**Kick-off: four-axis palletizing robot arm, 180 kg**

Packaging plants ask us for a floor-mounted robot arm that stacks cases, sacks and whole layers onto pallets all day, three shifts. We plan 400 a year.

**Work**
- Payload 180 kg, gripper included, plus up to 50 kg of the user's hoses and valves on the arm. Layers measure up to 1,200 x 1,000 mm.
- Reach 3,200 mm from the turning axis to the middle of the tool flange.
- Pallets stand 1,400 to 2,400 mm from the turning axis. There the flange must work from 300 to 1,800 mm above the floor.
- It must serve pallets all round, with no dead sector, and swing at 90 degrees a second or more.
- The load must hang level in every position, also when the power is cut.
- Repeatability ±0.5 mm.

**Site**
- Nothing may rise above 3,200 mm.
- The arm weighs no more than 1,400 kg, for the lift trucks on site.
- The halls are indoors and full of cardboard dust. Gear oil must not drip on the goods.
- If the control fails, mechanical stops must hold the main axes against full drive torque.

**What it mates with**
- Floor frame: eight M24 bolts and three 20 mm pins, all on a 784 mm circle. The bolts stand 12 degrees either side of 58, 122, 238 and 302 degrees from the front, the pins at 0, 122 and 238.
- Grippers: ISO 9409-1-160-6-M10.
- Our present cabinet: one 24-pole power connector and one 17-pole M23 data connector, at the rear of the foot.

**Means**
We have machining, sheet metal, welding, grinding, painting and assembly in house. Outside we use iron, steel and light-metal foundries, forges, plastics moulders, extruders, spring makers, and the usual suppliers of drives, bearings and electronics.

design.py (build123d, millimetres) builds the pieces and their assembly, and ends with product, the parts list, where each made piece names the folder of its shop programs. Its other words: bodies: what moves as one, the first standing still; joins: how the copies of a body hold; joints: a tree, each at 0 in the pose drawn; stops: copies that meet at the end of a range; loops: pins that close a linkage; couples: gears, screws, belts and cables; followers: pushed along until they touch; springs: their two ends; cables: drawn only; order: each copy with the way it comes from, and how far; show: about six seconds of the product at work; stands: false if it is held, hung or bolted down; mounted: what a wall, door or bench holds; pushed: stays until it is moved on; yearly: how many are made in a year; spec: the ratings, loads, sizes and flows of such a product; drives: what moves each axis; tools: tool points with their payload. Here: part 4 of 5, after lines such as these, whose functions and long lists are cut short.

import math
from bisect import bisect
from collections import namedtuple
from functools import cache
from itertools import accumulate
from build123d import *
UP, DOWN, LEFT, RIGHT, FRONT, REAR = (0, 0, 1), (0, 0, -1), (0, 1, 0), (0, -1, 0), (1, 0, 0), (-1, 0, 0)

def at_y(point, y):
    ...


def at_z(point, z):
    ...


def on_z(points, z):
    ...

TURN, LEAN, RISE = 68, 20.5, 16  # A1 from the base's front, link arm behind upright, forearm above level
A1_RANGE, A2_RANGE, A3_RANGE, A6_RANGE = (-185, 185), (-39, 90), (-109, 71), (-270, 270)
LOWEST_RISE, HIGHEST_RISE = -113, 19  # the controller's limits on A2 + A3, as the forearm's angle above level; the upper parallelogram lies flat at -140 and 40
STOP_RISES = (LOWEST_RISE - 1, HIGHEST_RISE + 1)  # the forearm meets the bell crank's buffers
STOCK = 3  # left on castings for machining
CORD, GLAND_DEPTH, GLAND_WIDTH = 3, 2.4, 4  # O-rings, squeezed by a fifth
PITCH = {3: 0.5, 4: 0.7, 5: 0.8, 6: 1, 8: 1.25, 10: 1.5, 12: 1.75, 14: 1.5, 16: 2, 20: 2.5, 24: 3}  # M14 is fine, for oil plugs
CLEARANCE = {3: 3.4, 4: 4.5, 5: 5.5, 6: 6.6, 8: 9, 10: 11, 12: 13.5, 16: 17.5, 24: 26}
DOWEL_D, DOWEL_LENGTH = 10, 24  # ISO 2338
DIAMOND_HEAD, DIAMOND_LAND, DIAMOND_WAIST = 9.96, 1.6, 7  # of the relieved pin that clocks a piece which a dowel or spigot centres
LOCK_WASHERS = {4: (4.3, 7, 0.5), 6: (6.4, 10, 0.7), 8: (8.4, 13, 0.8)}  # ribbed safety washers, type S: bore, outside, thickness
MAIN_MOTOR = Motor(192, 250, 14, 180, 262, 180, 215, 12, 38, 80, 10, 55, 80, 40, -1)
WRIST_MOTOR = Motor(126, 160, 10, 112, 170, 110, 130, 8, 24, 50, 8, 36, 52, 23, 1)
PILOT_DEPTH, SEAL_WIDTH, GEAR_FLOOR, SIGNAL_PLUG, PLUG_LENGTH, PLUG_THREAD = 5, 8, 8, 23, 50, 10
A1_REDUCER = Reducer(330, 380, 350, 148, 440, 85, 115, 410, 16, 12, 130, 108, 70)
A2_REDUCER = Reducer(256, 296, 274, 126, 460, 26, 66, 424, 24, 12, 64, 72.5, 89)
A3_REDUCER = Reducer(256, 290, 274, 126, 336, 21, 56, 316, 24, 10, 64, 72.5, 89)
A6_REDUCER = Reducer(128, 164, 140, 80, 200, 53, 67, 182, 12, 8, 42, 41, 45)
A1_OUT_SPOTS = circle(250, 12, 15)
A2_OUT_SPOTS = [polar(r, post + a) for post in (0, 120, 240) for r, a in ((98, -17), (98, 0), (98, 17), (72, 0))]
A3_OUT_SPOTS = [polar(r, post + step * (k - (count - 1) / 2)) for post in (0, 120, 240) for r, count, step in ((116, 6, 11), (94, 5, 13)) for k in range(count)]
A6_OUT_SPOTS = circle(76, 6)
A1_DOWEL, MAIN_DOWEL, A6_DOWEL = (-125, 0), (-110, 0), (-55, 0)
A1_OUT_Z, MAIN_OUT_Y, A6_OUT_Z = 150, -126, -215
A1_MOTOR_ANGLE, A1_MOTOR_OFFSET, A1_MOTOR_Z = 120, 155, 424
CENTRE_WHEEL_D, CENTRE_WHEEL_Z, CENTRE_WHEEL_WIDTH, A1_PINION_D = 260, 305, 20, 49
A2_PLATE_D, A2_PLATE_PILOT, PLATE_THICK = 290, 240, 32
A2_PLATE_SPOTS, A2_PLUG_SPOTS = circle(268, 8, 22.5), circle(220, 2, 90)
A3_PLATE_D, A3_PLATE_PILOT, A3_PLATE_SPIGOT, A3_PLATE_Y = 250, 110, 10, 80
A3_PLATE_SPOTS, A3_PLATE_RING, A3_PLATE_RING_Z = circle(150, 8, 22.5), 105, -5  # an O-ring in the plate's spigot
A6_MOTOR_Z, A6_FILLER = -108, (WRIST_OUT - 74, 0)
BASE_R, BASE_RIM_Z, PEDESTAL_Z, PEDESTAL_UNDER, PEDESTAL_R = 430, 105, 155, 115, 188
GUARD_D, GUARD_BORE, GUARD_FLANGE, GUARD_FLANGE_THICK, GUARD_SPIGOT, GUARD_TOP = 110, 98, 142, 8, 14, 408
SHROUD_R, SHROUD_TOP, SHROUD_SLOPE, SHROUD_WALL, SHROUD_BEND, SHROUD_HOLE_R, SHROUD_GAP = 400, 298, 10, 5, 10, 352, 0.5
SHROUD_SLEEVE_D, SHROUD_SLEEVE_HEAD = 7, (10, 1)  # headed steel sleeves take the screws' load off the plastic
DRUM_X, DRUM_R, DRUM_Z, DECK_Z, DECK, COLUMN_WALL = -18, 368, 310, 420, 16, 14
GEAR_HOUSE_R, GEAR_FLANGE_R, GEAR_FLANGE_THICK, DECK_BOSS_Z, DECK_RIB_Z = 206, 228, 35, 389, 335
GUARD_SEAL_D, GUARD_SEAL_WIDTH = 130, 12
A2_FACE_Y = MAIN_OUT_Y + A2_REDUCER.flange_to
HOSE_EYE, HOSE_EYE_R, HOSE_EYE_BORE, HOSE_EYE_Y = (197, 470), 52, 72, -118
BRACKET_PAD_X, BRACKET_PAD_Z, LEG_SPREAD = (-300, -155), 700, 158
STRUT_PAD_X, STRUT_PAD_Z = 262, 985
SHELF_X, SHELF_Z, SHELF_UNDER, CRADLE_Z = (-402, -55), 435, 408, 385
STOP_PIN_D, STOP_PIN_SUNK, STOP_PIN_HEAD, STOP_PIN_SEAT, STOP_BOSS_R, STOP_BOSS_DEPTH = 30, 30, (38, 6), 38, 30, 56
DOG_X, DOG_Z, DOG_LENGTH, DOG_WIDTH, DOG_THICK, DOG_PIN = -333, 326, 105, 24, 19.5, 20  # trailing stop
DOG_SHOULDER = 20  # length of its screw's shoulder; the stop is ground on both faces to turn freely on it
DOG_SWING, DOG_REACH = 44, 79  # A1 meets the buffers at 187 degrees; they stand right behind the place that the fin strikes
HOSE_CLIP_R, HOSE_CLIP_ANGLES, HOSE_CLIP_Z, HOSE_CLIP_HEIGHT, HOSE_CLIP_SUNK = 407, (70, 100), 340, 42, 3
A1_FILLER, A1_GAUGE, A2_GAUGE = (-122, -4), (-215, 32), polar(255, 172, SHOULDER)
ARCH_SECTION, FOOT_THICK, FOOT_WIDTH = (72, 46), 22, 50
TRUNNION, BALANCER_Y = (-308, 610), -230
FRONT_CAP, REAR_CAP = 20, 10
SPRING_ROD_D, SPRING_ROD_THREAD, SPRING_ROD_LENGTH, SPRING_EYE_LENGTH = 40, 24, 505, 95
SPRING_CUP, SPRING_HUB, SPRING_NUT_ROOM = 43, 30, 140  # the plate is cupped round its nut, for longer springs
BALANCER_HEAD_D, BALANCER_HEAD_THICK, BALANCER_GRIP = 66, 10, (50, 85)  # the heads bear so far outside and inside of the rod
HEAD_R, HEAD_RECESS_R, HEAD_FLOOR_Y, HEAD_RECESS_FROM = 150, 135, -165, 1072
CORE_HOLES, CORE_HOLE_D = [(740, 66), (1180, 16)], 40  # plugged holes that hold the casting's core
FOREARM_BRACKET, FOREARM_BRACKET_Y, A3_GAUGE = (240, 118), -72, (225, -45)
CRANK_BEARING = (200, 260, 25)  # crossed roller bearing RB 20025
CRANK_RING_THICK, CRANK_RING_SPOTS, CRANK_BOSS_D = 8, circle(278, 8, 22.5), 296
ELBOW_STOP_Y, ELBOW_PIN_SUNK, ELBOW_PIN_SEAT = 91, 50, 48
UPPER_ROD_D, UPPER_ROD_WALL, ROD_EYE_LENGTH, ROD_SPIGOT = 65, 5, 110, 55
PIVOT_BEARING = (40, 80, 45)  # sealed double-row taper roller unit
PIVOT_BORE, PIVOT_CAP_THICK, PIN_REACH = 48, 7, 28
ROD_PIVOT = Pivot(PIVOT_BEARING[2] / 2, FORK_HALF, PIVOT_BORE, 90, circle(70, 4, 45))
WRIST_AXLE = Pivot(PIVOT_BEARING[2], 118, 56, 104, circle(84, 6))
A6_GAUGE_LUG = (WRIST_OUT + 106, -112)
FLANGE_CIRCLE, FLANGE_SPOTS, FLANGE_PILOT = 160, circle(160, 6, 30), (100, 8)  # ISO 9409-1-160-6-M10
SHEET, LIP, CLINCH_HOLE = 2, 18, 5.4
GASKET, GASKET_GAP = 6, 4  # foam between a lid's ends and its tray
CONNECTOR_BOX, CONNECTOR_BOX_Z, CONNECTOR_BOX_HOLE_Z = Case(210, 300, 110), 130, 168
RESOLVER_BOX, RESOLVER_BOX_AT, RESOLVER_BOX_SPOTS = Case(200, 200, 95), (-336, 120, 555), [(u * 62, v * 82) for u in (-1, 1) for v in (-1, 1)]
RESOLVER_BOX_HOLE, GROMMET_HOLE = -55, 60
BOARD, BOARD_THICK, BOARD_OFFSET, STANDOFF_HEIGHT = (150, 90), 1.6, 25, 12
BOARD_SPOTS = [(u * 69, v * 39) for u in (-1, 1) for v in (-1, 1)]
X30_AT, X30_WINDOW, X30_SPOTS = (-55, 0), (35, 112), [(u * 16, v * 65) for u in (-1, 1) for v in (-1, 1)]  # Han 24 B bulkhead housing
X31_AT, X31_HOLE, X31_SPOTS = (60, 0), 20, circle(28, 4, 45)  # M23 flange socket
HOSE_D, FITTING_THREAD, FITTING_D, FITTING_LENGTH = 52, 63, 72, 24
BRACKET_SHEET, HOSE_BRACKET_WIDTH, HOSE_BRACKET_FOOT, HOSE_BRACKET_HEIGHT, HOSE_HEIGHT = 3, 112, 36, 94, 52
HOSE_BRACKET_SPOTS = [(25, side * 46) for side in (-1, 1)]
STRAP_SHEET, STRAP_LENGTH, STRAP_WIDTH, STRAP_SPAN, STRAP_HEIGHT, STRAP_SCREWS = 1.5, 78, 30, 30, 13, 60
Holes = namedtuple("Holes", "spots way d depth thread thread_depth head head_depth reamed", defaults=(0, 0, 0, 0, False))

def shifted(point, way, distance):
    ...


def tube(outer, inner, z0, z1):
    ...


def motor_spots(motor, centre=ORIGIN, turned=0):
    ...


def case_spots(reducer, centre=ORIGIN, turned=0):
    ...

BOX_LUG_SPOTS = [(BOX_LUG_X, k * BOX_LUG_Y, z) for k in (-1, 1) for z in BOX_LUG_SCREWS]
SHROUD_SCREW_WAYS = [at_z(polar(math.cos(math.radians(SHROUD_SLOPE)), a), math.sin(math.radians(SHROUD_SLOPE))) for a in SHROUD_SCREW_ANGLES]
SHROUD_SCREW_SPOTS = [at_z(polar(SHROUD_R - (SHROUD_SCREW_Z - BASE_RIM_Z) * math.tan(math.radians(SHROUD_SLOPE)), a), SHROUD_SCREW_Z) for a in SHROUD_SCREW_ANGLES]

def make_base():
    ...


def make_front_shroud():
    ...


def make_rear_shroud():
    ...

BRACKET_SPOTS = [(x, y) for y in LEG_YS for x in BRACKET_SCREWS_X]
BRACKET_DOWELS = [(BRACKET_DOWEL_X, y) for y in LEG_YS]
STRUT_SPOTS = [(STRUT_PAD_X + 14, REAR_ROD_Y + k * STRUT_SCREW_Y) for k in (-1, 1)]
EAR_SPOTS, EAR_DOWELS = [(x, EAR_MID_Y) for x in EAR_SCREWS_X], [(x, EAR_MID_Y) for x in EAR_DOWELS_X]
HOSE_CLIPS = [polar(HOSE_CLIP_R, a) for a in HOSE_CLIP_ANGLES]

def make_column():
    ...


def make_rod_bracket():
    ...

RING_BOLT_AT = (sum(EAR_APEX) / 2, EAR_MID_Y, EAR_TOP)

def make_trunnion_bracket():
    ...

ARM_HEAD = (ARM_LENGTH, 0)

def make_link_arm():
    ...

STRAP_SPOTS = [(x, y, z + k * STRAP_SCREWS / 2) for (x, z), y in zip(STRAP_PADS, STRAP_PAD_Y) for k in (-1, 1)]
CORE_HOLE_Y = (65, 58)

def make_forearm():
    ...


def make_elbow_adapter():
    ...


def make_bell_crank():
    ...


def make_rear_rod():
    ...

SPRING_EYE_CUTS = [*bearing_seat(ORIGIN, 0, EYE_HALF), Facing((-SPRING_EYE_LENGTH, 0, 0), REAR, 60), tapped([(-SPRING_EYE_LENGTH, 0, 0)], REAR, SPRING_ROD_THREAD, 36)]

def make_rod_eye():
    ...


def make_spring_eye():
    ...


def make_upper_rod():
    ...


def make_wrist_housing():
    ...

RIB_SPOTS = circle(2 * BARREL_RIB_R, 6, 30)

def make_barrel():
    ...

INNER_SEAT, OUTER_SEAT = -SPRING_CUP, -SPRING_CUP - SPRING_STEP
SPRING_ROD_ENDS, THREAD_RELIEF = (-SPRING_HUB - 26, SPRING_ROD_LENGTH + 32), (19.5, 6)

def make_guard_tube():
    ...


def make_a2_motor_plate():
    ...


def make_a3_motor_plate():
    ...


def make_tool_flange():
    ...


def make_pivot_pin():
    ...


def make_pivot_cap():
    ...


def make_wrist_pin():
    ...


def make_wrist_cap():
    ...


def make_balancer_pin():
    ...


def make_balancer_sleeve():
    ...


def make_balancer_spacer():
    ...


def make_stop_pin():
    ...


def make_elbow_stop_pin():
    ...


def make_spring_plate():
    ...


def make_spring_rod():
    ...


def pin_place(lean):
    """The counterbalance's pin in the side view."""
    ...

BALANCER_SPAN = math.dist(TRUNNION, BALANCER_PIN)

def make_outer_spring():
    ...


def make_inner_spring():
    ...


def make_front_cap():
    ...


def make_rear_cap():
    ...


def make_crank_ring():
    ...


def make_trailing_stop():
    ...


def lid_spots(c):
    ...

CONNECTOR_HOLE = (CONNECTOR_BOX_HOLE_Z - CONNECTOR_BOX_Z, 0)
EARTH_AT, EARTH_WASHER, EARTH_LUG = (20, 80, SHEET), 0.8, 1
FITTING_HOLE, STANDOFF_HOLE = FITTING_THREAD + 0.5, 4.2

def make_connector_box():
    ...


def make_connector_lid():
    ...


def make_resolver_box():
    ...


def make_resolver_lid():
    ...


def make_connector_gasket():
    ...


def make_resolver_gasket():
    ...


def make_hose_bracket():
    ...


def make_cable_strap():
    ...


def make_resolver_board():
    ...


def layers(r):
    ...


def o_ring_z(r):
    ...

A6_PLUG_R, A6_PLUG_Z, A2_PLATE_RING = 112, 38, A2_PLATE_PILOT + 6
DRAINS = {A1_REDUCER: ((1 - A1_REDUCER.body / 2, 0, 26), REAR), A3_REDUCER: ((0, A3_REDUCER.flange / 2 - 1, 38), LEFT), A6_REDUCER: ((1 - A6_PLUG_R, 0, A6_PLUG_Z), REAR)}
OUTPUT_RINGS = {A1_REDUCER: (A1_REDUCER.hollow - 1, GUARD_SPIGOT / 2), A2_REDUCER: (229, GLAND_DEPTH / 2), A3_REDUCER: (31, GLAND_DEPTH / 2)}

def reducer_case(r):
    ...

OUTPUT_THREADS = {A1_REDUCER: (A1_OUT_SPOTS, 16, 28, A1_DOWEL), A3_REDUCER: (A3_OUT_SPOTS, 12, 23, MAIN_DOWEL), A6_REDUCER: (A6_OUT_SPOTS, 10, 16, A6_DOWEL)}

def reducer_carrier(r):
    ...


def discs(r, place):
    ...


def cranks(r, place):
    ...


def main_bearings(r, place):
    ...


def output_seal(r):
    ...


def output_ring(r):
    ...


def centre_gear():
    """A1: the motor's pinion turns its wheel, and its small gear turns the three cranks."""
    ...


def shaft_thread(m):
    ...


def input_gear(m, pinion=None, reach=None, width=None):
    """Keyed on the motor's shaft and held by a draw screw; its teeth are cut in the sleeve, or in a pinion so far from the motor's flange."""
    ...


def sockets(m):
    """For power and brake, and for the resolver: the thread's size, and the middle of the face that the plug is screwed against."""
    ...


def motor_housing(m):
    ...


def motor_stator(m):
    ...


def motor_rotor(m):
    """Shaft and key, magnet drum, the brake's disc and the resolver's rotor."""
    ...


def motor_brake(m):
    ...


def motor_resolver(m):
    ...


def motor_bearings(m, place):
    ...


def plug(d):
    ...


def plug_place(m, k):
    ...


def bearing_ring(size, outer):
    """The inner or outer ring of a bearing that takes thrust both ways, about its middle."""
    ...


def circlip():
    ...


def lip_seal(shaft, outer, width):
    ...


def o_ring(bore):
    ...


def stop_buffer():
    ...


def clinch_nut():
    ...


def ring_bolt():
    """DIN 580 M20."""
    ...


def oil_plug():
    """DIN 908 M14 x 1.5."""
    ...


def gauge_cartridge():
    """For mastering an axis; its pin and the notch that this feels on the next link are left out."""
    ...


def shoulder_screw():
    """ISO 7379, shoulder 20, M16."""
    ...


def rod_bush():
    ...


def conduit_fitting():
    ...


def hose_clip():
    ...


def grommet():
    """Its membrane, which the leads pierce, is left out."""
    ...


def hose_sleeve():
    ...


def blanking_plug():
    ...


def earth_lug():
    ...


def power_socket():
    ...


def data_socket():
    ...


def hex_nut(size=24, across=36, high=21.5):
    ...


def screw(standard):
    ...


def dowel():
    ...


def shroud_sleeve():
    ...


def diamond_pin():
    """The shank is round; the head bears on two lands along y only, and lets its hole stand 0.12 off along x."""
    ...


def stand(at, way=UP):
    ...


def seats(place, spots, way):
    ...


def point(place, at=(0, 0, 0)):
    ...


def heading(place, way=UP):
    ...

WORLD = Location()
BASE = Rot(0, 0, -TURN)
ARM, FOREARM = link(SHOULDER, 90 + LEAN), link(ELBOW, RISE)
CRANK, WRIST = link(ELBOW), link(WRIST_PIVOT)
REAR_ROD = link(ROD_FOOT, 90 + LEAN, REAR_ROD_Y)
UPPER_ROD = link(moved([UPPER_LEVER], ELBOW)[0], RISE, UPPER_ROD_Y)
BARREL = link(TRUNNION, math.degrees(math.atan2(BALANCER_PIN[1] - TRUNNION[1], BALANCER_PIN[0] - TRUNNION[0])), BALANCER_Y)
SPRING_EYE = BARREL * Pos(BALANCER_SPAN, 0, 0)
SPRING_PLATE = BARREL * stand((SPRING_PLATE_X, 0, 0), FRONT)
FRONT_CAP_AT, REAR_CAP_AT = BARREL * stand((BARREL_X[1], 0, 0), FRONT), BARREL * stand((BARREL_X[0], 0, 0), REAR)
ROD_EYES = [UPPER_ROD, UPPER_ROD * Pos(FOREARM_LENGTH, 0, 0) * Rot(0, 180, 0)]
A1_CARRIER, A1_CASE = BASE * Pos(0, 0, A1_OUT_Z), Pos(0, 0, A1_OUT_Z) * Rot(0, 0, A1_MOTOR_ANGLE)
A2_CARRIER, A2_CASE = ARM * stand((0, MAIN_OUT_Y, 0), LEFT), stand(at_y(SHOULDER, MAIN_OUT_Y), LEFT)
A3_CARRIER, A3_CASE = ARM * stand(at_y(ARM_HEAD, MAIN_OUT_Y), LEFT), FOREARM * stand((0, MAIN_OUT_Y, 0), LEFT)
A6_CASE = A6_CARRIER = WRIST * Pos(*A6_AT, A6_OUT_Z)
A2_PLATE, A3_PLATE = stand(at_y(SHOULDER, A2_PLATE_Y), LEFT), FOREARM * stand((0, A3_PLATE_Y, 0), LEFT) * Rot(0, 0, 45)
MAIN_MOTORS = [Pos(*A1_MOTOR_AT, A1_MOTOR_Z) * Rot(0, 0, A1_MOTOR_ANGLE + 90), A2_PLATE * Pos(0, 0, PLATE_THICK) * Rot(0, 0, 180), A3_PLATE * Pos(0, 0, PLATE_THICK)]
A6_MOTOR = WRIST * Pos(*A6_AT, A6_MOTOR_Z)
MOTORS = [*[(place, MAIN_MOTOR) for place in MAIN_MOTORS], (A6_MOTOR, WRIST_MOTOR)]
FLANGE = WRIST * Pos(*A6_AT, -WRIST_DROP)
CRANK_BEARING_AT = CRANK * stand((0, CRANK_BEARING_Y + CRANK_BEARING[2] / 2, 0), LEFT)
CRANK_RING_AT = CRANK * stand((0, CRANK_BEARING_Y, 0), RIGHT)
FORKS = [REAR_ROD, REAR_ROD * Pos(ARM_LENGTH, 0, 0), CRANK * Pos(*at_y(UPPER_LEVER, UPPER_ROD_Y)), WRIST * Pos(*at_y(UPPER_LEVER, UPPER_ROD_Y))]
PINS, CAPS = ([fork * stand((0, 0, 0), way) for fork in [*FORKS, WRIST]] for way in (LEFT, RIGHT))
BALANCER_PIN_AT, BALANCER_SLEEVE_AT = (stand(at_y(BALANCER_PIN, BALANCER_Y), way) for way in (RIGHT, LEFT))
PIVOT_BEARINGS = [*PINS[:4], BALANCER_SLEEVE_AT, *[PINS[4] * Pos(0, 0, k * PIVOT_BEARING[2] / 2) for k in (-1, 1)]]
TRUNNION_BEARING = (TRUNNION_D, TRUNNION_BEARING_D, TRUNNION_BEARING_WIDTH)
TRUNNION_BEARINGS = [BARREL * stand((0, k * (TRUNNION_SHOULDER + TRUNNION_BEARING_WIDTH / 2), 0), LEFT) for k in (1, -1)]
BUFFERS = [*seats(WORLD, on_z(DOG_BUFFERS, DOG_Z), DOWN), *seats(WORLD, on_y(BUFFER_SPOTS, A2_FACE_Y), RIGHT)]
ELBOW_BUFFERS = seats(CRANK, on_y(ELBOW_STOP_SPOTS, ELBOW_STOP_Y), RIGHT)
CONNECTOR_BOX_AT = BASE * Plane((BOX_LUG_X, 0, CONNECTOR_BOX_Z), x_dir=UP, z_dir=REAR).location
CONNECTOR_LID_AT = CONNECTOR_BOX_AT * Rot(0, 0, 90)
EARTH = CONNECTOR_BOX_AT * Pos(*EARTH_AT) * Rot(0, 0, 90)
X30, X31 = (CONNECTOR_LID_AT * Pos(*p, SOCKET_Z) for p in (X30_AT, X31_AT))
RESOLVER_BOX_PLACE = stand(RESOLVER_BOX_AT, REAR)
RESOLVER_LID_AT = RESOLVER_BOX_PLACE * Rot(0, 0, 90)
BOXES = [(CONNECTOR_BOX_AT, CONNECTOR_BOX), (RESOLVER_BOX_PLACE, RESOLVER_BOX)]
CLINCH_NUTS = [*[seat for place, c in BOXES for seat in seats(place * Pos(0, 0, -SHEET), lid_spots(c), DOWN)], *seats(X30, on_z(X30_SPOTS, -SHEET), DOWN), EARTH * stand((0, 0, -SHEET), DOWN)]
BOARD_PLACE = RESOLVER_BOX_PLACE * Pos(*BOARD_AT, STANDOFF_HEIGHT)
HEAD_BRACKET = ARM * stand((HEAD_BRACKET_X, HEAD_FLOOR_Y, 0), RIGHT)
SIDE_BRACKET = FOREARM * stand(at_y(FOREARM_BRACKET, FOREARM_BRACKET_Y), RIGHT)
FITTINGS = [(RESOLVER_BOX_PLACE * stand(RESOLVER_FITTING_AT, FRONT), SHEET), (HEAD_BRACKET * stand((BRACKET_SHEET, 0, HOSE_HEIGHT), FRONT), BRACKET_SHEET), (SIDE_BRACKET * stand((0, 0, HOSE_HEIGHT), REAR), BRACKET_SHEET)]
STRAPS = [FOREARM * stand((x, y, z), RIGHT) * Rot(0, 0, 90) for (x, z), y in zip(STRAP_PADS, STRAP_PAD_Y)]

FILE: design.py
OIL_PLUGS = [stand(at_z(A1_FILLER, DECK_Z - 1)), *seats(A2_PLATE, on_z(A2_PLUG_SPOTS, PLATE_THICK), UP), ARM * stand(at_y(ARM_HEAD, HEAD_FLOOR_Y - 9), RIGHT), WRIST * stand(at_z(A6_FILLER, A6_MOTOR_Z + 1))]
DRAIN_PLUGS = [case * stand(*DRAINS[r]) for case, r in ((A1_CASE, A1_REDUCER), (A3_CASE, A3_REDUCER), (A6_CASE, A6_REDUCER))]
GAUGES = [stand(at_z(A1_GAUGE, DECK_Z - 1)), stand(at_y(A2_GAUGE, A2_FACE_Y), RIGHT), FOREARM * stand(at_y(A3_GAUGE, FOREARM_BRACKET_Y), RIGHT), WRIST * stand((A6_GAUGE_LUG[0] + 4, 0, A6_GAUGE_LUG[1]), DOWN)]
DOWELS = [Pos(*EAR_DOWELS[0], SHELF_Z), Pos(*BRACKET_DOWELS[0], BRACKET_PAD_Z)]
# each is relieved toward the spigot or dowel that it works with
DIAMOND_PINS = [A6_CARRIER * Pos(*A6_DOWEL), Pos(*EAR_DOWELS[1], SHELF_Z), Pos(*BRACKET_DOWELS[1], BRACKET_PAD_Z) * Rot(0, 0, 90), A1_CARRIER * Pos(*A1_DOWEL), A3_CARRIER * Pos(*MAIN_DOWEL)]
SHROUD_SLEEVES = [BASE * stand(p, way) for p, way in zip(SHROUD_SCREW_SPOTS, SHROUD_SCREW_WAYS)]


def cap_seats(places, p):
    return [seat for place in places for seat in seats(place, on_z(p.spots, p.cheek + PIVOT_CAP_THICK), UP)]


def gasket_seats(place, c):
    return [place * stand((k * (c.width / 2 + GASKET_GAP), 0, c.depth / 2), (-k, 0, 0)) for k in (-1, 1)]


def motor_seats(m, places):
    return [seat for place in places for seat in seats(place, on_z(motor_spots(m), m.flange), UP)]


def case_seats(r, place, sunk=0):
    return seats(place, on_z(case_spots(r), r.flange_from + sunk), DOWN)


# From M8 on grade 10.9. All are tightened to torque with thread locker, as is the spring rod in its eye.
SCREWS = {
    "A1 case screw": ("ISO4762 M12x50", case_seats(A1_REDUCER, A1_CASE)),
    "A1 output screw": ("ISO4762 M16x60", seats(BASE, on_z(A1_OUT_SPOTS, PEDESTAL_UNDER), DOWN)),
    "A2 case screw": ("ISO4762 M12x45", case_seats(A2_REDUCER, A2_CASE, 13)),
    "A2 output screw": ("ISO4762 M16x130", seats(A2_CARRIER, on_z(A2_OUT_SPOTS, layers(A2_REDUCER).hold), UP)),
    "A2 plate screw": ("ISO4762 M8x45", seats(A2_PLATE, on_z(A2_PLATE_SPOTS, PLATE_THICK), UP)),
    "A3 case screw": ("ISO4762 M10x70", case_seats(A3_REDUCER, A3_CASE)),
    "A3 output screw": ("ISO4762 M12x60", seats(A3_CARRIER, on_z(A3_OUT_SPOTS, HEAD_FLOOR_Y - MAIN_OUT_Y), DOWN)),
    "A3 plate screw": ("ISO4762 M10x35", seats(A3_PLATE, on_z(A3_PLATE_SPOTS, PLATE_THICK - PILOT_DEPTH - 11), UP)),
    "A6 case screw": ("ISO4762 M8x25", case_seats(A6_REDUCER, A6_CASE)),
    "A6 output screw": ("ISO4762 M10x25", seats(FLANGE, on_z(A6_OUT_SPOTS, FLANGE_PILOT[1] + 11), DOWN)),
    "Motor screw": ("ISO4762 M12x30", motor_seats(MAIN_MOTOR, MAIN_MOTORS)),
    "Wrist motor screw": ("ISO4762 M8x22", motor_seats(WRIST_MOTOR, [A6_MOTOR])),
    "Draw screw": ("ISO4762 M8x25", [place * stand((0, 0, -m.shaft_length - GEAR_FLOOR), DOWN) for place, m in MOTORS]),
    "Crank ring screw": ("ISO4762 M6x20", seats(CRANK_RING_AT, on_z(CRANK_RING_SPOTS, CRANK_RING_THICK), UP)),
    "Rod bracket screw": ("ISO4762 M12x40", seats(WORLD, on_z(BRACKET_SPOTS, BRACKET_PAD_Z + FOOT_THICK - 2) + on_z(STRUT_SPOTS, STRUT_PAD_Z + FOOT_THICK - 2), UP)),
    "Trunnion screw": ("ISO4762 M12x50", seats(WORLD, on_z(EAR_SPOTS, SHELF_UNDER + 2), DOWN)),
    "Stop pin screw": ("ISO4762 M8x80", [place * Pos(0, 0, STOP_PIN_SEAT) for place in BUFFERS]),
    "Elbow stop screw": ("ISO4762 M8x110", [place * Pos(0, 0, ELBOW_PIN_SEAT) for place in ELBOW_BUFFERS]),
    "Pin screw": ("ISO10642 M6x20", cap_seats(PINS[:4], ROD_PIVOT) + cap_seats(PINS[4:], WRIST_AXLE)),
    "Cap screw": ("ISO10642 M6x20", cap_seats(CAPS[:4], ROD_PIVOT) + cap_seats(CAPS[4:], WRIST_AXLE)),
    "Front cap screw": ("ISO4762 M10x40", seats(FRONT_CAP_AT, on_z(RIB_SPOTS, FRONT_CAP), UP)),
    "Rear cap screw": ("ISO4762 M10x30", seats(REAR_CAP_AT, on_z(RIB_SPOTS, REAR_CAP), UP)),
    "Balancer screw": ("ISO4762 M12x130", [BALANCER_PIN_AT * Pos(0, 0, BALANCER_GRIP[0] + 2)]),
    "Shroud screw": ("ISO7380 M5x14", [place * Pos(0, 0, SHROUD_WALL + SHROUD_SLEEVE_HEAD[1]) for place in SHROUD_SLEEVES]),
    "Connector box screw": ("ISO4762 M8x16", seats(BASE, [shifted(p, REAR, SHEET) for p in BOX_LUG_SPOTS], REAR)),
    "Resolver box screw": ("ISO4762 M6x12", seats(RESOLVER_BOX_PLACE, on_z(RESOLVER_BOX_SPOTS, SHEET), UP)),
    "Lid screw": ("ISO7380 M4x8", [seat for place, c in BOXES for seat in seats(place * Pos(0, 0, SHEET), lid_spots(c), UP)]),
    "Power socket screw": ("ISO4762 M4x10", seats(X30, on_z(X30_SPOTS, 5), UP)),
    "Data socket screw": ("ISO4762 M3x8", seats(X31, on_z(X31_SPOTS, 3), UP)),
    "Earth screw": ("ISO7380 M4x8", [EARTH * Pos(0, 0, EARTH_WASHER + EARTH_LUG)]),
    "Board screw": ("ISO4762 M3x8", seats(BOARD_PLACE, on_z(BOARD_SPOTS, BOARD_THICK), UP)),
    "Hose bracket screw": ("ISO4762 M6x14", [seat for place in (HEAD_BRACKET, SIDE_BRACKET) for seat in seats(place, on_z(HOSE_BRACKET_SPOTS, BRACKET_SHEET), UP)]),
    "Hose clip screw": ("ISO4762 M8x40", seats(WORLD, on_z(HOSE_CLIPS, DRUM_Z + HOSE_CLIP_SUNK), DOWN)),
    "Strap screw": ("ISO7380 M5x10", seats(FOREARM, [shifted(p, RIGHT, STRAP_SHEET) for p in STRAP_SPOTS], RIGHT)),
}
# Screws that clamp only sheet stretch too little to stay tight, and have a lock washer under the head: its name and size
LOCKED = {
    "Connector box screw": ("Connector box lock washer", 8),
    "Resolver box screw": ("Resolver box lock washer", 6),
    "Lid screw": ("Lid lock washer", 4),
    "Hose bracket screw": ("Hose bracket lock washer", 6),
}


def screws(name):
    standard, places = SCREWS[name]
    return each(places, screw(standard), LOCK_WASHERS[LOCKED[name][1]][2] if name in LOCKED else 0)


def lock_washers(name):
    """Drawn pressed flat."""
    bore, outside, thick = LOCK_WASHERS[LOCKED[name][1]]
    return each(SCREWS[name][1], tube(outside, bore, 0, thick))


def each(places, piece, offset=0):
    return [place * Pos(0, 0, offset) * piece for place in places]


if __name__ == "__main__":
    hose_bracket, a3 = make_hose_bracket(), layers(A3_REDUCER)
    seal_depth = -PILOT_DEPTH - SEAL_WIDTH - 1
    assembly = Compound(children=[
        BASE * make_base(),  # Base-1
        BASE * make_front_shroud(),  # Front shroud-1
        BASE * make_rear_shroud(),  # Rear shroud-1
        *each(SHROUD_SLEEVES, shroud_sleeve()),  # Shroud sleeve
        BASE * make_guard_tube(),  # Guard tube-1
        CONNECTOR_BOX_AT * make_connector_box(),  # Connector box-1
        CONNECTOR_LID_AT * make_connector_lid(),  # Connector lid-1
        *each(gasket_seats(CONNECTOR_LID_AT, CONNECTOR_BOX), make_connector_gasket()),  # Connector gasket
        *each(CLINCH_NUTS, clinch_nut()),  # Clinch nut
        EARTH * tube(8, 4.3, 0, EARTH_WASHER),  # Earth lock washer-1
        EARTH * Pos(0, 0, EARTH_WASHER) * earth_lug(),  # Earth lug-1
        X30 * power_socket(),  # Power socket-1
        X31 * data_socket(),  # Data socket-1
        *each(seats(X31, on_z(X31_SPOTS, -SHEET), DOWN), hex_nut(3, 5.5, 2.4)),  # Data socket nut
        WORLD * make_column(),  # Column-1
        WORLD * make_rod_bracket(),  # Rod bracket-1
        WORLD * make_trunnion_bracket(),  # Trunnion bracket-1
        Pos(*RING_BOLT_AT) * ring_bolt(),  # Ring bolt-1
        Pos(DOG_X, 0, DOG_Z - DOG_SHOULDER + 0.1) * make_trailing_stop(),  # Trailing stop-1
        stand((DOG_X, 0, DOG_Z), DOWN) * shoulder_screw(),  # Shoulder screw-1
        *each(BUFFERS, make_stop_pin()),  # Stop pin
        *each(ELBOW_BUFFERS, make_elbow_stop_pin()),  # Elbow stop pin
        *each(BUFFERS + ELBOW_BUFFERS, stop_buffer()),  # Stop buffer
        RESOLVER_BOX_PLACE * make_resolver_box(),  # Resolver box-1
        RESOLVER_LID_AT * make_resolver_lid(),  # Resolver lid-1
        *each(gasket_seats(RESOLVER_LID_AT, RESOLVER_BOX), make_resolver_gasket()),  # Resolver gasket
        BOARD_PLACE * make_resolver_board(),  # Resolver board-1
        *each(seats(BOARD_PLACE, on_z(BOARD_SPOTS, -STANDOFF_HEIGHT), UP), tube(STANDOFF_HOLE, 3, 0, STANDOFF_HEIGHT)),  # Standoff
        ARM * make_link_arm(),  # Link arm-1
        FOREARM * make_forearm(),  # Forearm-1
        FOREARM * make_elbow_adapter(),  # Elbow adapter-1
        *each([FOREARM * stand(at_y(p, y), LEFT) for p, y in zip(CORE_HOLES, CORE_HOLE_Y)], blanking_plug()),  # Blanking plug
        CRANK * make_bell_crank(),  # Bell crank-1
        CRANK_RING_AT * make_crank_ring(),  # Crank ring-1
        CRANK_BEARING_AT * bearing_ring(CRANK_BEARING, False),  # Crank bearing inner-1
        CRANK_BEARING_AT * bearing_ring(CRANK_BEARING, True),  # Crank bearing outer-1
        REAR_ROD * make_rear_rod(),  # Rear rod-1
        UPPER_ROD * stand((ROD_EYE_LENGTH, 0, 0), FRONT) * make_upper_rod(),  # Upper rod-1
        *each(ROD_EYES, make_rod_eye()),  # Rod eye
        WRIST * make_wrist_housing(),  # Wrist housing-1
        FLANGE * make_tool_flange(),  # Tool flange-1
        *each(PINS[:4], make_pivot_pin()),  # Pivot pin
        *each(CAPS[:4], make_pivot_cap()),  # Pivot cap
        PINS[4] * make_wrist_pin(),  # Wrist pin-1
        CAPS[4] * make_wrist_cap(),  # Wrist cap-1
        *each(PIVOT_BEARINGS, bearing_ring(PIVOT_BEARING, False)),  # Pivot bearing inner
        *each(PIVOT_BEARINGS, bearing_ring(PIVOT_BEARING, True)),  # Pivot bearing outer
        *each(PIVOT_BEARINGS[:5] + PIVOT_BEARINGS[6:], circlip(), PIVOT_BEARING[2] / 2),  # Circlip
        BARREL * make_barrel(),  # Barrel-1
        FRONT_CAP_AT * make_front_cap(),  # Front cap-1
        REAR_CAP_AT * make_rear_cap(),  # Rear cap-1
        FRONT_CAP_AT * Pos(0, 0, FRONT_CAP) * rod_bush(),  # Rod bush-1
        SPRING_PLATE * make_spring_rod(),  # Spring rod-1
        SPRING_PLATE * make_spring_plate(),  # Spring plate-1
        SPRING_PLATE * stand((0, 0, -SPRING_HUB), DOWN) * hex_nut(),  # Spring nut-1
        SPRING_PLATE * Pos(0, 0, OUTER_SEAT) * make_outer_spring(),  # Outer spring-1
        SPRING_PLATE * Pos(0, 0, INNER_SEAT) * make_inner_spring(),  # Inner spring-1
        SPRING_EYE * make_spring_eye(),  # Spring eye-1
        BALANCER_PIN_AT * make_balancer_pin(),  # Balancer pin-1
        BALANCER_SLEEVE_AT * make_balancer_sleeve(),  # Balancer sleeve-1
        BALANCER_SLEEVE_AT * Pos(0, 0, ROD_PIVOT.ring) * make_balancer_spacer(),  # Balancer spacer-1
        *each(TRUNNION_BEARINGS, bearing_ring(TRUNNION_BEARING, False)),  # Trunnion bearing inner
        *each(TRUNNION_BEARINGS, bearing_ring(TRUNNION_BEARING, True)),  # Trunnion bearing outer
        A1_CASE * reducer_case(A1_REDUCER),  # A1 reducer case-1
        A1_CARRIER * reducer_carrier(A1_REDUCER),  # A1 carrier-1
        *discs(A1_REDUCER, A1_CARRIER),  # A1 cycloid disc
        *cranks(A1_REDUCER, A1_CARRIER),  # A1 crankshaft
        *main_bearings(A1_REDUCER, A1_CASE),  # A1 main bearing
        A1_CASE * output_seal(A1_REDUCER),  # A1 output seal-1
        A1_CARRIER * output_ring(A1_REDUCER),  # A1 output O-ring-1
        A1_CASE * centre_gear(),  # A1 centre gear-1
        MAIN_MOTORS[0] * input_gear(MAIN_MOTOR, A1_PINION_D, A1_MOTOR_Z - CENTRE_WHEEL_Z, CENTRE_WHEEL_WIDTH),  # A1 input gear-1
        A1_CASE * Pos(0, 0, o_ring_z(A1_REDUCER)) * o_ring(A1_REDUCER.body - 5),  # A1 O-ring-1
        stand((0, 0, DECK_BOSS_Z + STOCK)) * lip_seal(GUARD_D, GUARD_SEAL_D, GUARD_SEAL_WIDTH),  # Guard tube seal-1
        A2_CASE * reducer_case(A2_REDUCER),  # A2 reducer case-1
        A2_CARRIER * reducer_carrier(A2_REDUCER),  # A2 carrier-1
        *discs(A2_REDUCER, A2_CARRIER),  # A2 cycloid disc
        *cranks(A2_REDUCER, A2_CARRIER),  # A2 crankshaft
        *main_bearings(A2_REDUCER, A2_CASE),  # A2 main bearing
        A2_CASE * output_seal(A2_REDUCER),  # A2 output seal-1
        A2_CARRIER * output_ring(A2_REDUCER),  # A2 output O-ring-1
        MAIN_MOTORS[1] * input_gear(MAIN_MOTOR),  # A2 input gear-1
        A2_PLATE * Pos(0, 0, -GLAND_DEPTH / 2) * o_ring(A2_PLATE_RING),  # A2 O-ring-1
        A2_PLATE * make_a2_motor_plate(),  # A2 motor plate-1
        A3_CASE * reducer_case(A3_REDUCER),  # A3 reducer case-1
        A3_CARRIER * reducer_carrier(A3_REDUCER),  # A3 carrier-1
        *discs(A3_REDUCER, A3_CARRIER),  # A3 cycloid disc
        *cranks(A3_REDUCER, A3_CARRIER),  # A3 crankshaft
        *main_bearings(A3_REDUCER, A3_CASE),  # A3 main bearing
        A3_CASE * output_seal(A3_REDUCER),  # A3 output seal-1
        A3_CARRIER * output_ring(A3_REDUCER),  # A3 output O-ring-1
        MAIN_MOTORS[2] * input_gear(MAIN_MOTOR, MAIN_MOTOR.sleeve, A3_PLATE_Y + PLATE_THICK - MAIN_OUT_Y - a3.spur, a3.spur_top - a3.spur),  # A3 input gear-1
        A3_CASE * Pos(0, 0, o_ring_z(A3_REDUCER)) * o_ring(A3_REDUCER.body - 5),  # A3 O-ring-1
        A3_PLATE * Pos(0, 0, A3_PLATE_RING_Z) * o_ring(A3_PLATE_RING),  # A3 plate O-ring-1
        A3_PLATE * make_a3_motor_plate(),  # A3 motor plate-1
        A6_CASE * reducer_case(A6_REDUCER),  # A6 reducer case-1
        A6_CARRIER * reducer_carrier(A6_REDUCER),  # A6 carrier-1
        *discs(A6_REDUCER, A6_CARRIER),  # A6 cycloid disc
        *cranks(A6_REDUCER, A6_CARRIER),  # A6 crankshaft
        *main_bearings(A6_REDUCER, A6_CASE),  # A6 main bearing
        A6_CASE * output_seal(A6_REDUCER),  # A6 output seal-1
        A6_MOTOR * input_gear(WRIST_MOTOR),  # A6 input gear-1
        A6_CASE * Pos(0, 0, o_ring_z(A6_REDUCER)) * o_ring(A6_REDUCER.body - 5),  # A6 O-ring-1
        *each(MAIN_MOTORS, motor_housing(MAIN_MOTOR)),  # Motor housing
        *each(MAIN_MOTORS, motor_stator(MAIN_MOTOR)),  # Motor stator
        *each(MAIN_MOTORS, motor_rotor(MAIN_MOTOR)),  # Motor rotor
        *each(MAIN_MOTORS, motor_brake(MAIN_MOTOR)),  # Motor brake
        *each(MAIN_MOTORS, motor_resolver(MAIN_MOTOR)),  # Motor resolver
        *[bearing for place in MAIN_MOTORS for bearing in motor_bearings(MAIN_MOTOR, place)],  # Motor bearing
        *each(MAIN_MOTORS, lip_seal(MAIN_MOTOR.sleeve, MAIN_MOTOR.seal, SEAL_WIDTH), seal_depth),  # Input seal
        A6_MOTOR * motor_housing(WRIST_MOTOR),  # Wrist motor housing-1
        A6_MOTOR * motor_stator(WRIST_MOTOR),  # Wrist motor stator-1
        A6_MOTOR * motor_rotor(WRIST_MOTOR),  # Wrist motor rotor-1
        A6_MOTOR * motor_brake(WRIST_MOTOR),  # Wrist motor brake-1
        A6_MOTOR * motor_resolver(WRIST_MOTOR),  # Wrist motor resolver-1
        *motor_bearings(WRIST_MOTOR, A6_MOTOR),  # Wrist motor bearing
        A6_MOTOR * Pos(0, 0, seal_depth) * lip_seal(WRIST_MOTOR.sleeve, WRIST_MOTOR.seal, SEAL_WIDTH),  # Wrist input seal-1
        *[place * plug_place(MAIN_MOTOR, 0) * plug(MAIN_MOTOR.plug) for place in MAIN_MOTORS],  # Power plug
        A6_MOTOR * plug_place(WRIST_MOTOR, 0) * plug(WRIST_MOTOR.plug),  # Wrist power plug-1
        *[place * plug_place(m, 1) * plug(SIGNAL_PLUG) for place, m in MOTORS],  # Resolver plug
        *each(OIL_PLUGS, oil_plug()),  # Oil plug
        *each(DRAIN_PLUGS, oil_plug()),  # Drain plug
        *each(GAUGES, gauge_cartridge()),  # Gauge cartridge
        *each(DOWELS, dowel(), -DOWEL_LENGTH / 2),  # Dowel
        *each(DIAMOND_PINS, diamond_pin(), -DOWEL_LENGTH / 2),  # Diamond pin
        HEAD_BRACKET * hose_bracket,  # Head hose bracket-1
        SIDE_BRACKET * hose_bracket,  # Forearm hose bracket-1
        *each([place for place, _ in FITTINGS], conduit_fitting()),  # Conduit fitting
        *[place * Pos(0, 0, -wall - 8) * hex_nut(FITTING_THREAD, 70, 8) for place, wall in FITTINGS],  # Conduit locknut
        *[Pos(*p, HOSE_CLIP_Z) * Rot(0, 0, a) * hose_clip() for p, a in zip(HOSE_CLIPS, HOSE_CLIP_ANGLES)],  # Hose clip
        stand(at_y(HOSE_EYE, HOSE_EYE_Y), RIGHT) * hose_sleeve(),  # Hose sleeve-1
        *each([CONNECTOR_BOX_AT * Pos(*CONNECTOR_HOLE), RESOLVER_BOX_PLACE * Pos(0, -RESOLVER_BOX_HOLE)], grommet()),  # Grommet
        *each(STRAPS, make_cable_strap()),  # Cable strap
        *screws("A1 case screw"),  # A1 case screw
        *screws("A1 output screw"),  # A1 output screw
        *screws("A2 case screw"),  # A2 case screw
        *screws("A2 output screw"),  # A2 output screw
        *screws("A2 plate screw"),  # A2 plate screw
        *screws("A3 case screw"),  # A3 case screw
        *screws("A3 output screw"),  # A3 output screw
        *screws("A3 plate screw"),  # A3 plate screw
        *screws("A6 case screw"),  # A6 case screw
        *screws("A6 output screw"),  # A6 output screw
        *screws("Motor screw"),  # Motor screw

        *screws("Wrist motor screw"),  # Wrist motor screw
        *screws("Draw screw"),  # Draw screw
        *screws("Crank ring screw"),  # Crank ring screw
        *screws("Rod bracket screw"),  # Rod bracket screw
        *screws("Trunnion screw"),  # Trunnion screw
        *screws("Stop pin screw"),  # Stop pin screw
        *screws("Elbow stop screw"),  # Elbow stop screw
        *screws("Pin screw"),  # Pin screw
        *screws("Cap screw"),  # Cap screw
        *screws("Front cap screw"),  # Front cap screw
        *screws("Rear cap screw"),  # Rear cap screw
        *screws("Balancer screw"),  # Balancer screw
        *screws("Shroud screw"),  # Shroud screw
        *screws("Connector box screw"),  # Connector box screw
        *lock_washers("Connector box screw"),  # Connector box lock washer
        *screws("Resolver box screw"),  # Resolver box screw
        *lock_washers("Resolver box screw"),  # Resolver box lock washer
        *screws("Lid screw"),  # Lid screw
        *lock_washers("Lid screw"),  # Lid lock washer
        *screws("Power socket screw"),  # Power socket screw
        *screws("Data socket screw"),  # Data socket screw
        *screws("Earth screw"),  # Earth screw
        *screws("Board screw"),  # Board screw
        *screws("Hose bracket screw"),  # Hose bracket screw
        *lock_washers("Hose bracket screw"),  # Hose bracket lock washer
        *screws("Hose clip screw"),  # Hose clip screw
        *screws("Strap screw"),  # Strap screw
    ])


# ================================================================ the product
ORANGE, BLACK, GREY = "#f26a0f paint", "black paint", "#34363b paint"
IRON, ALLOY, STEEL, MILD, TIN = "ductile iron", "aluminium A356", "steel C45", "mild steel S235", "steel DC01"


def made(name, material, finish, **more):
    return {name: {"folder": name.lower().replace(" ", "_"), "material": material, "finish": finish, **more}}


def bought(name, sold_as, grams, finish="steel", material="steel", **more):
    return {name: {"bought": sold_as, "finish": finish, "material": material, "grams": round(grams, 1), **more}}


def thread(at, way, d, length, male=False, pitch=None):
    """Runs from a face, against the face's normal."""
    return {"male": male, "d": d, "pitch": pitch or PITCH[d], "from": [round(v, 3) for v in at], "to": [round(v, 3) for v in shifted(at, way, -length)]}


def planned(features):
    return [thread(p, h.way, h.thread, h.thread_depth) for h in features if isinstance(h, Holes) and h.thread for p in h.spots]


# sizes; grams of case, carrier, disc, crankshaft, main bearing and input gear; name; finish
REDUCERS = {
    "A1": (A1_REDUCER, (24000, 36000, 5000, 900, 3800, 900), "cycloidal reducer, hollow shaft, 3100 Nm, ratio 185 with centre gear and pinion", "blackened steel"),
    "A2": (A2_REDUCER, (40000, 24500, 3200, 900, 2500, 830), "cycloidal reducer, wide flange, 4900 Nm, ratio 236", BLACK),
    "A3": (A3_REDUCER, (14000, 25000, 3200, 900, 2500, 1200), "cycloidal reducer, 4900 Nm, ratio 236", ORANGE),
    "A6": (A6_REDUCER, (4200, 3400, 450, 145, 480, 245), "cycloidal reducer, 410 Nm, ratio 81", ORANGE),
}


def reducer_pieces(axis):
    r, grams, sold_as, finish = REDUCERS[axis]
    spots, size, depth, _ = OUTPUT_THREADS.get(r, ((), 0, 0, 0))
    case = [thread(*DRAINS[r], 14, 14)] if r in DRAINS else [thread(p, UP, 8, 15) for p in on_z(A2_PLATE_SPOTS, r.length)]
    return {
        **bought(f"{axis} reducer case", sold_as, grams[0], finish, threads=case),
        **bought(f"{axis} carrier", sold_as, grams[1], "blackened steel", threads=[thread(p, DOWN, size, depth) for p in on_z(spots, 0)]),
        **bought(f"{axis} cycloid disc", sold_as, grams[2]),
        **bought(f"{axis} crankshaft", sold_as, grams[3]),
        **bought(f"{axis} main bearing", sold_as, grams[4]),
        **bought(f"{axis} input gear", sold_as, grams[5]),
        **bought(f"{axis} output seal", sold_as, r.out / 3, "black rubber", "rubber NBR"),
        **bought(f"{axis} O-ring", sold_as, r.body / 35, "black rubber", "rubber NBR"),
        **(bought(f"{axis} output O-ring", sold_as, OUTPUT_RINGS[r][0] / 35, "black rubber", "rubber NBR") if r in OUTPUT_RINGS else {}),
    }


def motor_pieces(name, m, grams, sold_as):
    stubs = [thread(shifted(at, UP, m.plug_way * PLUG_THREAD), (0, 0, m.plug_way), d, PLUG_THREAD, True, 1) for d, at in sockets(m)]
    return {
        **bought(f"{name} housing", sold_as, grams[0], BLACK, "aluminium", threads=stubs),
        **bought(f"{name} stator", sold_as, grams[1], "copper"),
        **bought(f"{name} rotor", sold_as, grams[2], threads=planned([shaft_thread(m)])),
        **bought(f"{name} brake", sold_as, grams[3], "blackened steel"),
        **bought(f"{name} resolver", sold_as, grams[4], "copper"),
        **bought(f"{name} bearing", sold_as, grams[5]),
    }


def plug_piece(name, d, sold_as):
    return bought(name, sold_as, d * d / 5, "nickel", "brass", threads=[thread((0, 0, 0), DOWN, d, PLUG_THREAD + 1, pitch=1)])


def washer_piece(name):
    washer, size = LOCKED[name]
    bore, outside, thick = LOCK_WASHERS[size]
    return bought(washer, f"ribbed lock washer type S, M{size}, {bore} x {outside} x {thick}", 0.00785 * math.pi / 4 * (outside**2 - bore**2) * thick, "blackened steel", "spring steel")


def rings(name, sold_as, grams):
    return {**bought(f"{name} inner", sold_as, 0.45 * grams), **bought(f"{name} outer", sold_as, 0.55 * grams)}


PIECES = {
    **made("Base", IRON, ORANGE),
    **made("Front shroud", "ABS", "black plastic"),
    **made("Rear shroud", "ABS", "black plastic"),
    **made("Guard tube", "aluminium 6061-T6", "aluminium"),
    **made("Connector box", TIN, BLACK),
    **made("Connector lid", TIN, BLACK),
    **made("Connector gasket", "foam", "black rubber"),
    **made("Column", IRON, ORANGE),
    **made("Rod bracket", IRON, ORANGE),
    **made("Trunnion bracket", IRON, ORANGE),
    **made("Trailing stop", STEEL, "blackened steel"),
    **made("Stop pin", "alloy steel 42CrMo4", "blackened steel"),
    **made("Resolver box", TIN, ORANGE),
    **made("Resolver lid", TIN, ORANGE),
    **made("Resolver gasket", "foam", "black rubber"),
    **made("Resolver board", "FR4", "green plastic"),
    **made("Link arm", ALLOY, ORANGE),
    **made("Forearm", ALLOY, GREY),
    **made("Elbow adapter", ALLOY, ORANGE),
    **made("Bell crank", ALLOY, ORANGE),
    **made("Crank ring", MILD, "blackened steel"),
    **made("Elbow stop pin", "alloy steel 42CrMo4", "blackened steel"),
    **made("Rear rod", IRON, ORANGE),
    **made("Upper rod", "aluminium 6061-T6", BLACK),
    **made("Rod eye", ALLOY, ORANGE),
    **made("Wrist housing", ALLOY, ORANGE),
    **made("Tool flange", STEEL, "blackened steel"),
    **made("Pivot pin", "alloy steel 42CrMo4", ORANGE),
    **made("Pivot cap", STEEL, ORANGE),
    **made("Wrist pin", "alloy steel 42CrMo4", ORANGE),
    **made("Wrist cap", STEEL, ORANGE),
    **made("A2 motor plate", "aluminium 6061-T6", BLACK),
    **made("A3 motor plate", "aluminium 6061-T6", BLACK),
    **made("Barrel", IRON, BLACK),
    **made("Front cap", MILD, BLACK),
    **made("Rear cap", MILD, BLACK),
    **made("Spring rod", "hardened shaft steel", "chrome", threads=[thread((0, 0, SPRING_ROD_ENDS[0]), DOWN, SPRING_ROD_THREAD, -SPRING_ROD_ENDS[0] - THREAD_RELIEF[1], True), thread((0, 0, SPRING_ROD_ENDS[1]), UP, SPRING_ROD_THREAD, SPRING_ROD_ENDS[1] - SPRING_ROD_LENGTH - THREAD_RELIEF[1], True)]),
    **made("Spring plate", IRON, BLACK),
    **made("Outer spring", "spring steel", "blackened steel"),
    **made("Inner spring", "spring steel", "blackened steel"),
    **made("Spring eye", IRON, BLACK, threads=planned(SPRING_EYE_CUTS)),
    **made("Balancer pin", "alloy steel 42CrMo4", "blackened steel"),
    **made("Balancer sleeve", STEEL, "blackened steel"),
    **made("Balancer spacer", STEEL, "blackened steel"),
    **made("Head hose bracket", TIN, BLACK, folder="hose_bracket"),
    **made("Forearm hose bracket", TIN, ORANGE, folder="hose_bracket"),
    **made("Cable strap", "aluminium 5052-H32", "aluminium"),
    **{name: piece for axis in REDUCERS for name, piece in reducer_pieces(axis).items()},
    **bought("A1 centre gear", REDUCERS["A1"][2], 8000),
    **motor_pieces("Motor", MAIN_MOTOR, (7000, 9000, 7000, 2900, 350, 400), "AC servo motor 400 V 3.8 kW, 24 Nm at standstill, 70 Nm peak, with 24 V 36 Nm brake, resolver and PTC thermal protector"),
    **motor_pieces("Wrist motor", WRIST_MOTOR, (2600, 1500, 1950, 440, 105, 115), "AC servo motor 400 V 1.8 kW, 6 Nm at standstill, 18 Nm peak, with 24 V 9 Nm brake, resolver and PTC thermal protector"),
    **plug_piece("Power plug", MAIN_MOTOR.plug, "M40 motor plug, keyed, 630 V 70 A"),
    **plug_piece("Wrist power plug", WRIST_MOTOR.plug, "M23 motor plug, keyed, 630 V 28 A"),
    **plug_piece("Resolver plug", SIGNAL_PLUG, "M23 signal plug, keyed, 12 poles"),
    **bought("Power socket", "Han 24 B bulkhead socket, keyed, 690 V 40 A", 420, "grey paint", "aluminium"),
    **bought("Data socket", "M23 flange socket, keyed, 17 poles", 60, "nickel", "brass"),
    **rings("Crank bearing", "crossed roller bearing RB 20025", 4000),
    **rings("Pivot bearing", "sealed double-row taper roller bearing 40 x 80 x 45", 950),
    **rings("Trunnion bearing", "sealed needle roller bearing NA 4909, 45 x 68 x 22", 270),
    **bought("Circlip", "circlip DIN 472 80 x 2.5", 22, "blackened steel", "spring steel", flexible=True),
    **bought("Rod bush", "self-lubricating flanged bronze bush 40 x 50 x 50", 330, "bronze", "bronze"),
    **bought("Spring nut", "prevailing torque nut ISO 7042 M24", 110, threads=[thread((0, 0, 0), DOWN, SPRING_ROD_THREAD, 21.5)]),
    **bought("Guard tube seal", "shaft seal DIN 3760 110 x 130 x 12", 55, "black rubber", "rubber NBR"),
    **bought("Input seal", "shaft seal DIN 3760 55 x 80 x 8", 30, "black rubber", "rubber NBR"),
    **bought("Wrist input seal", "shaft seal DIN 3760 36 x 52 x 8", 14, "black rubber", "rubber NBR"),
    **bought("Ring bolt", "ring bolt DIN 580 M20", 450, ORANGE, threads=[thread((0, 0, -28), DOWN, 20, 28, True)]),
    **bought("Shoulder screw", "shoulder screw ISO 7379 20 x 20, M16", 150, "blackened steel", threads=[thread((0, 0, -20), DOWN, 16, 20, True)]),
    **bought("Stop buffer", "polyurethane bush 30 x 44 x 50", 50, "black plastic", "polyurethane"),
    **bought("Oil plug", "oil plug DIN 908 M14 x 1.5 with captive seal", 18, "zinc steel", threads=[thread((0, 0, -12), DOWN, 14, 12, True)]),
    **bought("Drain plug", "magnetic oil plug DIN 908 M14 x 1.5 with captive seal", 18, "zinc steel", threads=[thread((0, 0, -12), DOWN, 14, 12, True)]),
    **bought("Gauge cartridge", "mastering gauge cartridge M10", 25, "zinc steel", threads=[thread((0, 0, -10), DOWN, 10, 10, True)]),
    **bought("Conduit fitting", "conduit fitting NW 48, M63", 70, "black plastic", "PA6", threads=[thread((0, 0, -13), DOWN, FITTING_THREAD, 13, True, 1.5)]),
    **bought("Conduit locknut", "locknut M63", 18, "black plastic", "PA6", threads=[thread((0, 0, 0), DOWN, FITTING_THREAD, 8, pitch=1.5)]),
    **bought("Hose clip", "conduit holder NW 48 with an M8 insert", 45, "black plastic", "PA6", threads=[thread((0, 0, 0), DOWN, 8, 14.5)]),
    **bought("Hose sleeve", "conduit grommet 72", 70, "black rubber", "rubber EPDM"),
    **bought("Earth lock washer", "serrated lock washer DIN 6798 M4", 0.2, "zinc steel"),
    **bought("Earth lug", "ring cable lug 4 mm2, M4", 2, "copper", "copper"),
    **bought("Grommet", "membrane grommet 60", 14, "black rubber", "rubber EPDM"),
    **bought("Blanking plug", "blanking plug 40", 6, "black rubber", "rubber EPDM"),
    "A3 plate O-ring": {"bought": f"ORING {A3_PLATE_RING}x{CORD}", "material": "rubber NBR"},
    "Clinch nut": {"bought": "CLINCH M4"},
    "Data socket nut": {"bought": "ISO4032 M3"},
    "Standoff": {"bought": f"STANDOFF M3x{STANDOFF_HEIGHT}"},
    "Dowel": {"bought": f"ISO2338 {DOWEL_D}x{DOWEL_LENGTH}"},
    **bought("Diamond pin", f"diamond locating pin {DOWEL_D} x {DOWEL_LENGTH}, head {DIAMOND_HEAD}, hardened and ground", 12),
    **bought("Shroud sleeve", f"headed compression limiter sleeve M5, {CLEARANCE[5]} x {SHROUD_SLEEVE_D} x {SHROUD_WALL}, head {SHROUD_SLEEVE_HEAD[0]} x {SHROUD_SLEEVE_HEAD[1]}", 1, "blackened steel"),
    **{washer: piece for name in LOCKED for washer, piece in washer_piece(name).items()},
    **{name: {"bought": standard, "finish": "blackened steel"} for name, (standard, _) in SCREWS.items()},
}
for painted in ("A3 output screw", "A3 case screw", "Pin screw", "Cap screw", "Rod bracket screw", "A6 case screw"):
    PIECES[painted]["finish"] = ORANGE


def copies(name, *numbers):
    """The copies with these numbers; of a screw, all if none is given."""
    return [f"{name}-{k}" for k in numbers or range(1, len(SCREWS[name][1]) + 1 if name in SCREWS else 2)]


def ones(*names):
    return [copy for name in names for copy in copies(name)]


def share(name, group, count):
    return copies(name, *range(count * (group - 1) + 1, count * group + 1))


def case_of(axis):
    return [*ones(f"{axis} reducer case", f"{axis} output seal", f"{axis} O-ring"), *copies(f"{axis} main bearing", 1, 2)]


def carrier_of(axis):
    ring = ones(f"{axis} output O-ring") if REDUCERS[axis][0] in OUTPUT_RINGS else []
    return [f"{axis} carrier-1", *copies(f"{axis} cycloid disc", 1, 2), *copies(f"{axis} crankshaft", 1, 2, 3), *ring]


def stator_of(name, k):
    return [*[f"{name} {part}-{k}" for part in ("housing", "stator", "brake", "resolver")], *share(f"{name} bearing", k, 2)]


def main_motor(k):
    return [*stator_of("Motor", k), f"Input seal-{k}", f"Power plug-{k}", f"Resolver plug-{k}", *share("Motor screw", k, 4)]


def pin_of(k):
    return [f"Pivot pin-{k}", f"Pivot cap-{k}", f"Pivot bearing inner-{k}", *share("Pin screw", k, 4), *share("Cap screw", k, 4)]


def eye_of(k):
    return [f"Pivot bearing outer-{k}", f"Circlip-{k}"]


WRIST_PIN_SCREWS, WRIST_CAP_SCREWS = (copies(name, *range(17, 23)) for name in ("Pin screw", "Cap screw"))
BODIES = {
    "base": ["Base-1"],
    "column": [
        *ones("Column", "Rod bracket", "Trunnion bracket", "Ring bolt", "Shoulder screw", "Resolver box", "Resolver lid", "Resolver board", "Guard tube seal", "A2 motor plate", "Hose sleeve", "Conduit fitting", "Conduit locknut"),
        *ones("A1 case screw", "A2 case screw", "A2 plate screw", "Rod bracket screw", "Trunnion screw", "Stop pin screw", "Resolver box screw", "Board screw", "Hose clip screw"),
        *case_of("A1"), *case_of("A2"), *main_motor(1), *main_motor(2), *eye_of(1), *share("Lid screw", 2, 4), *share("Lid lock washer", 2, 4), *share("Resolver box lock washer", 1, 4), *share("Clinch nut", 2, 4), *copies("Resolver gasket", 1, 2), "Grommet-2", "Drain plug-1",
        *copies("Stop pin", 1, 2, 3, 4), *copies("Stop buffer", 1, 2, 3, 4), *copies("Standoff", 1, 2, 3, 4), *copies("Trunnion bearing outer", 1, 2), *copies("Oil plug", 1, 2, 3), *copies("Gauge cartridge", 1, 2), *copies("Dowel", 1, 2), *copies("Diamond pin", 2, 3), *copies("Hose clip", 1, 2),
    ],
    "trailing stop": ["Trailing stop-1"],
    "A1 centre gear": ["A1 centre gear-1"],
    "A1 rotor": ["Motor rotor-1", "A1 input gear-1", "Draw screw-1"],
    "A2 rotor": ["Motor rotor-2", "A2 input gear-1", "Draw screw-2"],
    "A3 rotor": ["Motor rotor-3", "A3 input gear-1", "Draw screw-3"],
    "A6 rotor": ["Wrist motor rotor-1", "A6 input gear-1", "Draw screw-4"],
    "link arm": [*ones("Link arm", "Balancer pin", "Balancer sleeve", "Balancer spacer", "Balancer screw", "Head hose bracket", "A2 output screw", "A3 output screw"), *carrier_of("A2"), *carrier_of("A3"), *share("Hose bracket screw", 1, 2), *share("Hose bracket lock washer", 1, 2), "Pivot bearing inner-5", "Oil plug-4", "Diamond pin-5", "Conduit fitting-2", "Conduit locknut-2"],
    "forearm": [
        *ones("Forearm", "Elbow adapter", "Crank bearing inner", "A3 motor plate", "A3 plate O-ring", "Forearm hose bracket", "A3 case screw", "A3 plate screw", "Strap screw"),
        *case_of("A3"), *main_motor(3), *copies("Blanking plug", 1, 2), *copies("Cable strap", 1, 2), *copies("Pivot bearing outer", 6, 7), *share("Hose bracket screw", 2, 2), *share("Hose bracket lock washer", 2, 2), "Circlip-6", "Drain plug-2", "Gauge cartridge-3", "Conduit fitting-3", "Conduit locknut-3",
    ],
    "bell crank": [*ones("Bell crank", "Crank ring", "Crank bearing outer", "Crank ring screw", "Elbow stop screw"), *eye_of(2), *pin_of(3), *copies("Elbow stop pin", 1, 2), *copies("Stop buffer", 5, 6)],
    "rear rod": ["Rear rod-1", *pin_of(1), *pin_of(2)],
    "upper rod": ["Upper rod-1", *copies("Rod eye", 1, 2), *eye_of(3), *eye_of(4)],
    "wrist": [
        *ones("Wrist housing", "Wrist pin", "Wrist cap", "Wrist input seal", "Wrist power plug", "A6 case screw", "Wrist motor screw"),
        *case_of("A6"), *stator_of("Wrist motor", 1), *pin_of(4), *copies("Pivot bearing inner", 6, 7), *WRIST_PIN_SCREWS, *WRIST_CAP_SCREWS, "Resolver plug-4", "Oil plug-5", "Drain plug-3", "Gauge cartridge-4",
    ],
    "flange": [*ones("Tool flange", "A6 output screw"), *carrier_of("A6"), "Diamond pin-1"],
    "barrel": [*ones("Barrel", "Front cap", "Rear cap", "Rod bush", "Front cap screw", "Rear cap screw", "Outer spring", "Inner spring"), *copies("Trunnion bearing inner", 1, 2)],
    "spring rod": [*ones("Spring rod", "Spring plate", "Spring nut", "Spring eye"), *eye_of(5)],
}


def hinge(name, on, moves, place, axis=LEFT, **more):
    return {"name": name, "type": "hinge", "on": on, "moves": moves, "at": point(place), "axis": list(axis), **more}


def from_pose(limits, pose):
    return [v - pose for v in limits]


STROKE = [round(math.dist(TRUNNION, pin_place(-angle)) - BALANCER_SPAN, 1) for angle in range(A2_RANGE[0], A2_RANGE[1] + 1)]
RISE_RANGE = from_pose(STOP_RISES, RISE)  # of the upper parallelogram's hinges, from buffer to buffer
MOTOR_BODIES = ("column", "column", "forearm", "wrist")
JOINTS = [
    hinge("A1", "base", "column", A1_CASE, UP, range=from_pose(A1_RANGE, TURN)),
    hinge("A2", "column", "link arm", A2_CASE, range=from_pose(A2_RANGE, -LEAN)),
    # No one place of A2 gives A3 its whole range: the controller keeps the forearm between LOWEST_RISE and HIGHEST_RISE, and the bell crank's buffers
    # stop it a degree beyond, so A3 reaches -109 only with the link arm level. "after" is the place that frees most of it
    hinge("A3", "link arm", "forearm", A3_CASE, range=from_pose(A3_RANGE, LEAN - RISE), after={"A2": LEAN - LOWEST_RISE - A3_RANGE[1]}),
    hinge("wrist pivot", "forearm", "wrist", WRIST, range=RISE_RANGE),
    hinge("A6", "wrist", "flange", FLANGE, UP, range=list(A6_RANGE)),
    hinge("crank hub", "forearm", "bell crank", CRANK_BEARING_AT, range=RISE_RANGE),
    hinge("rear rod foot", "column", "rear rod", FORKS[0], range=from_pose(A2_RANGE, -LEAN)),
    hinge("upper rod foot", "bell crank", "upper rod", FORKS[2], range=[-v for v in reversed(RISE_RANGE)]),
    # The barrel doesn't turn all round, but only as far as A2 takes it
    hinge("trunnions", "column", "barrel", BARREL),
    {"name": "spring stroke", "type": "slide", "on": "barrel", "moves": "spring rod", "at": point(FRONT_CAP_AT), "axis": heading(FRONT_CAP_AT), "range": [min(STROKE) - 1, max(STROKE) + 1]},
    hinge("trailing stop", "column", "trailing stop", Pos(DOG_X, 0, DOG_Z), UP, range=[-DOG_SWING, DOG_SWING]),
    hinge("A1 centre gear", "column", "A1 centre gear", Pos(0, 0, CENTRE_WHEEL_Z), UP),
    *[hinge(f"{axis} rotor", on, f"{axis} rotor", place, heading(place)) for axis, on, (place, _) in zip(REDUCERS, MOTOR_BODIES, MOTORS)],
]
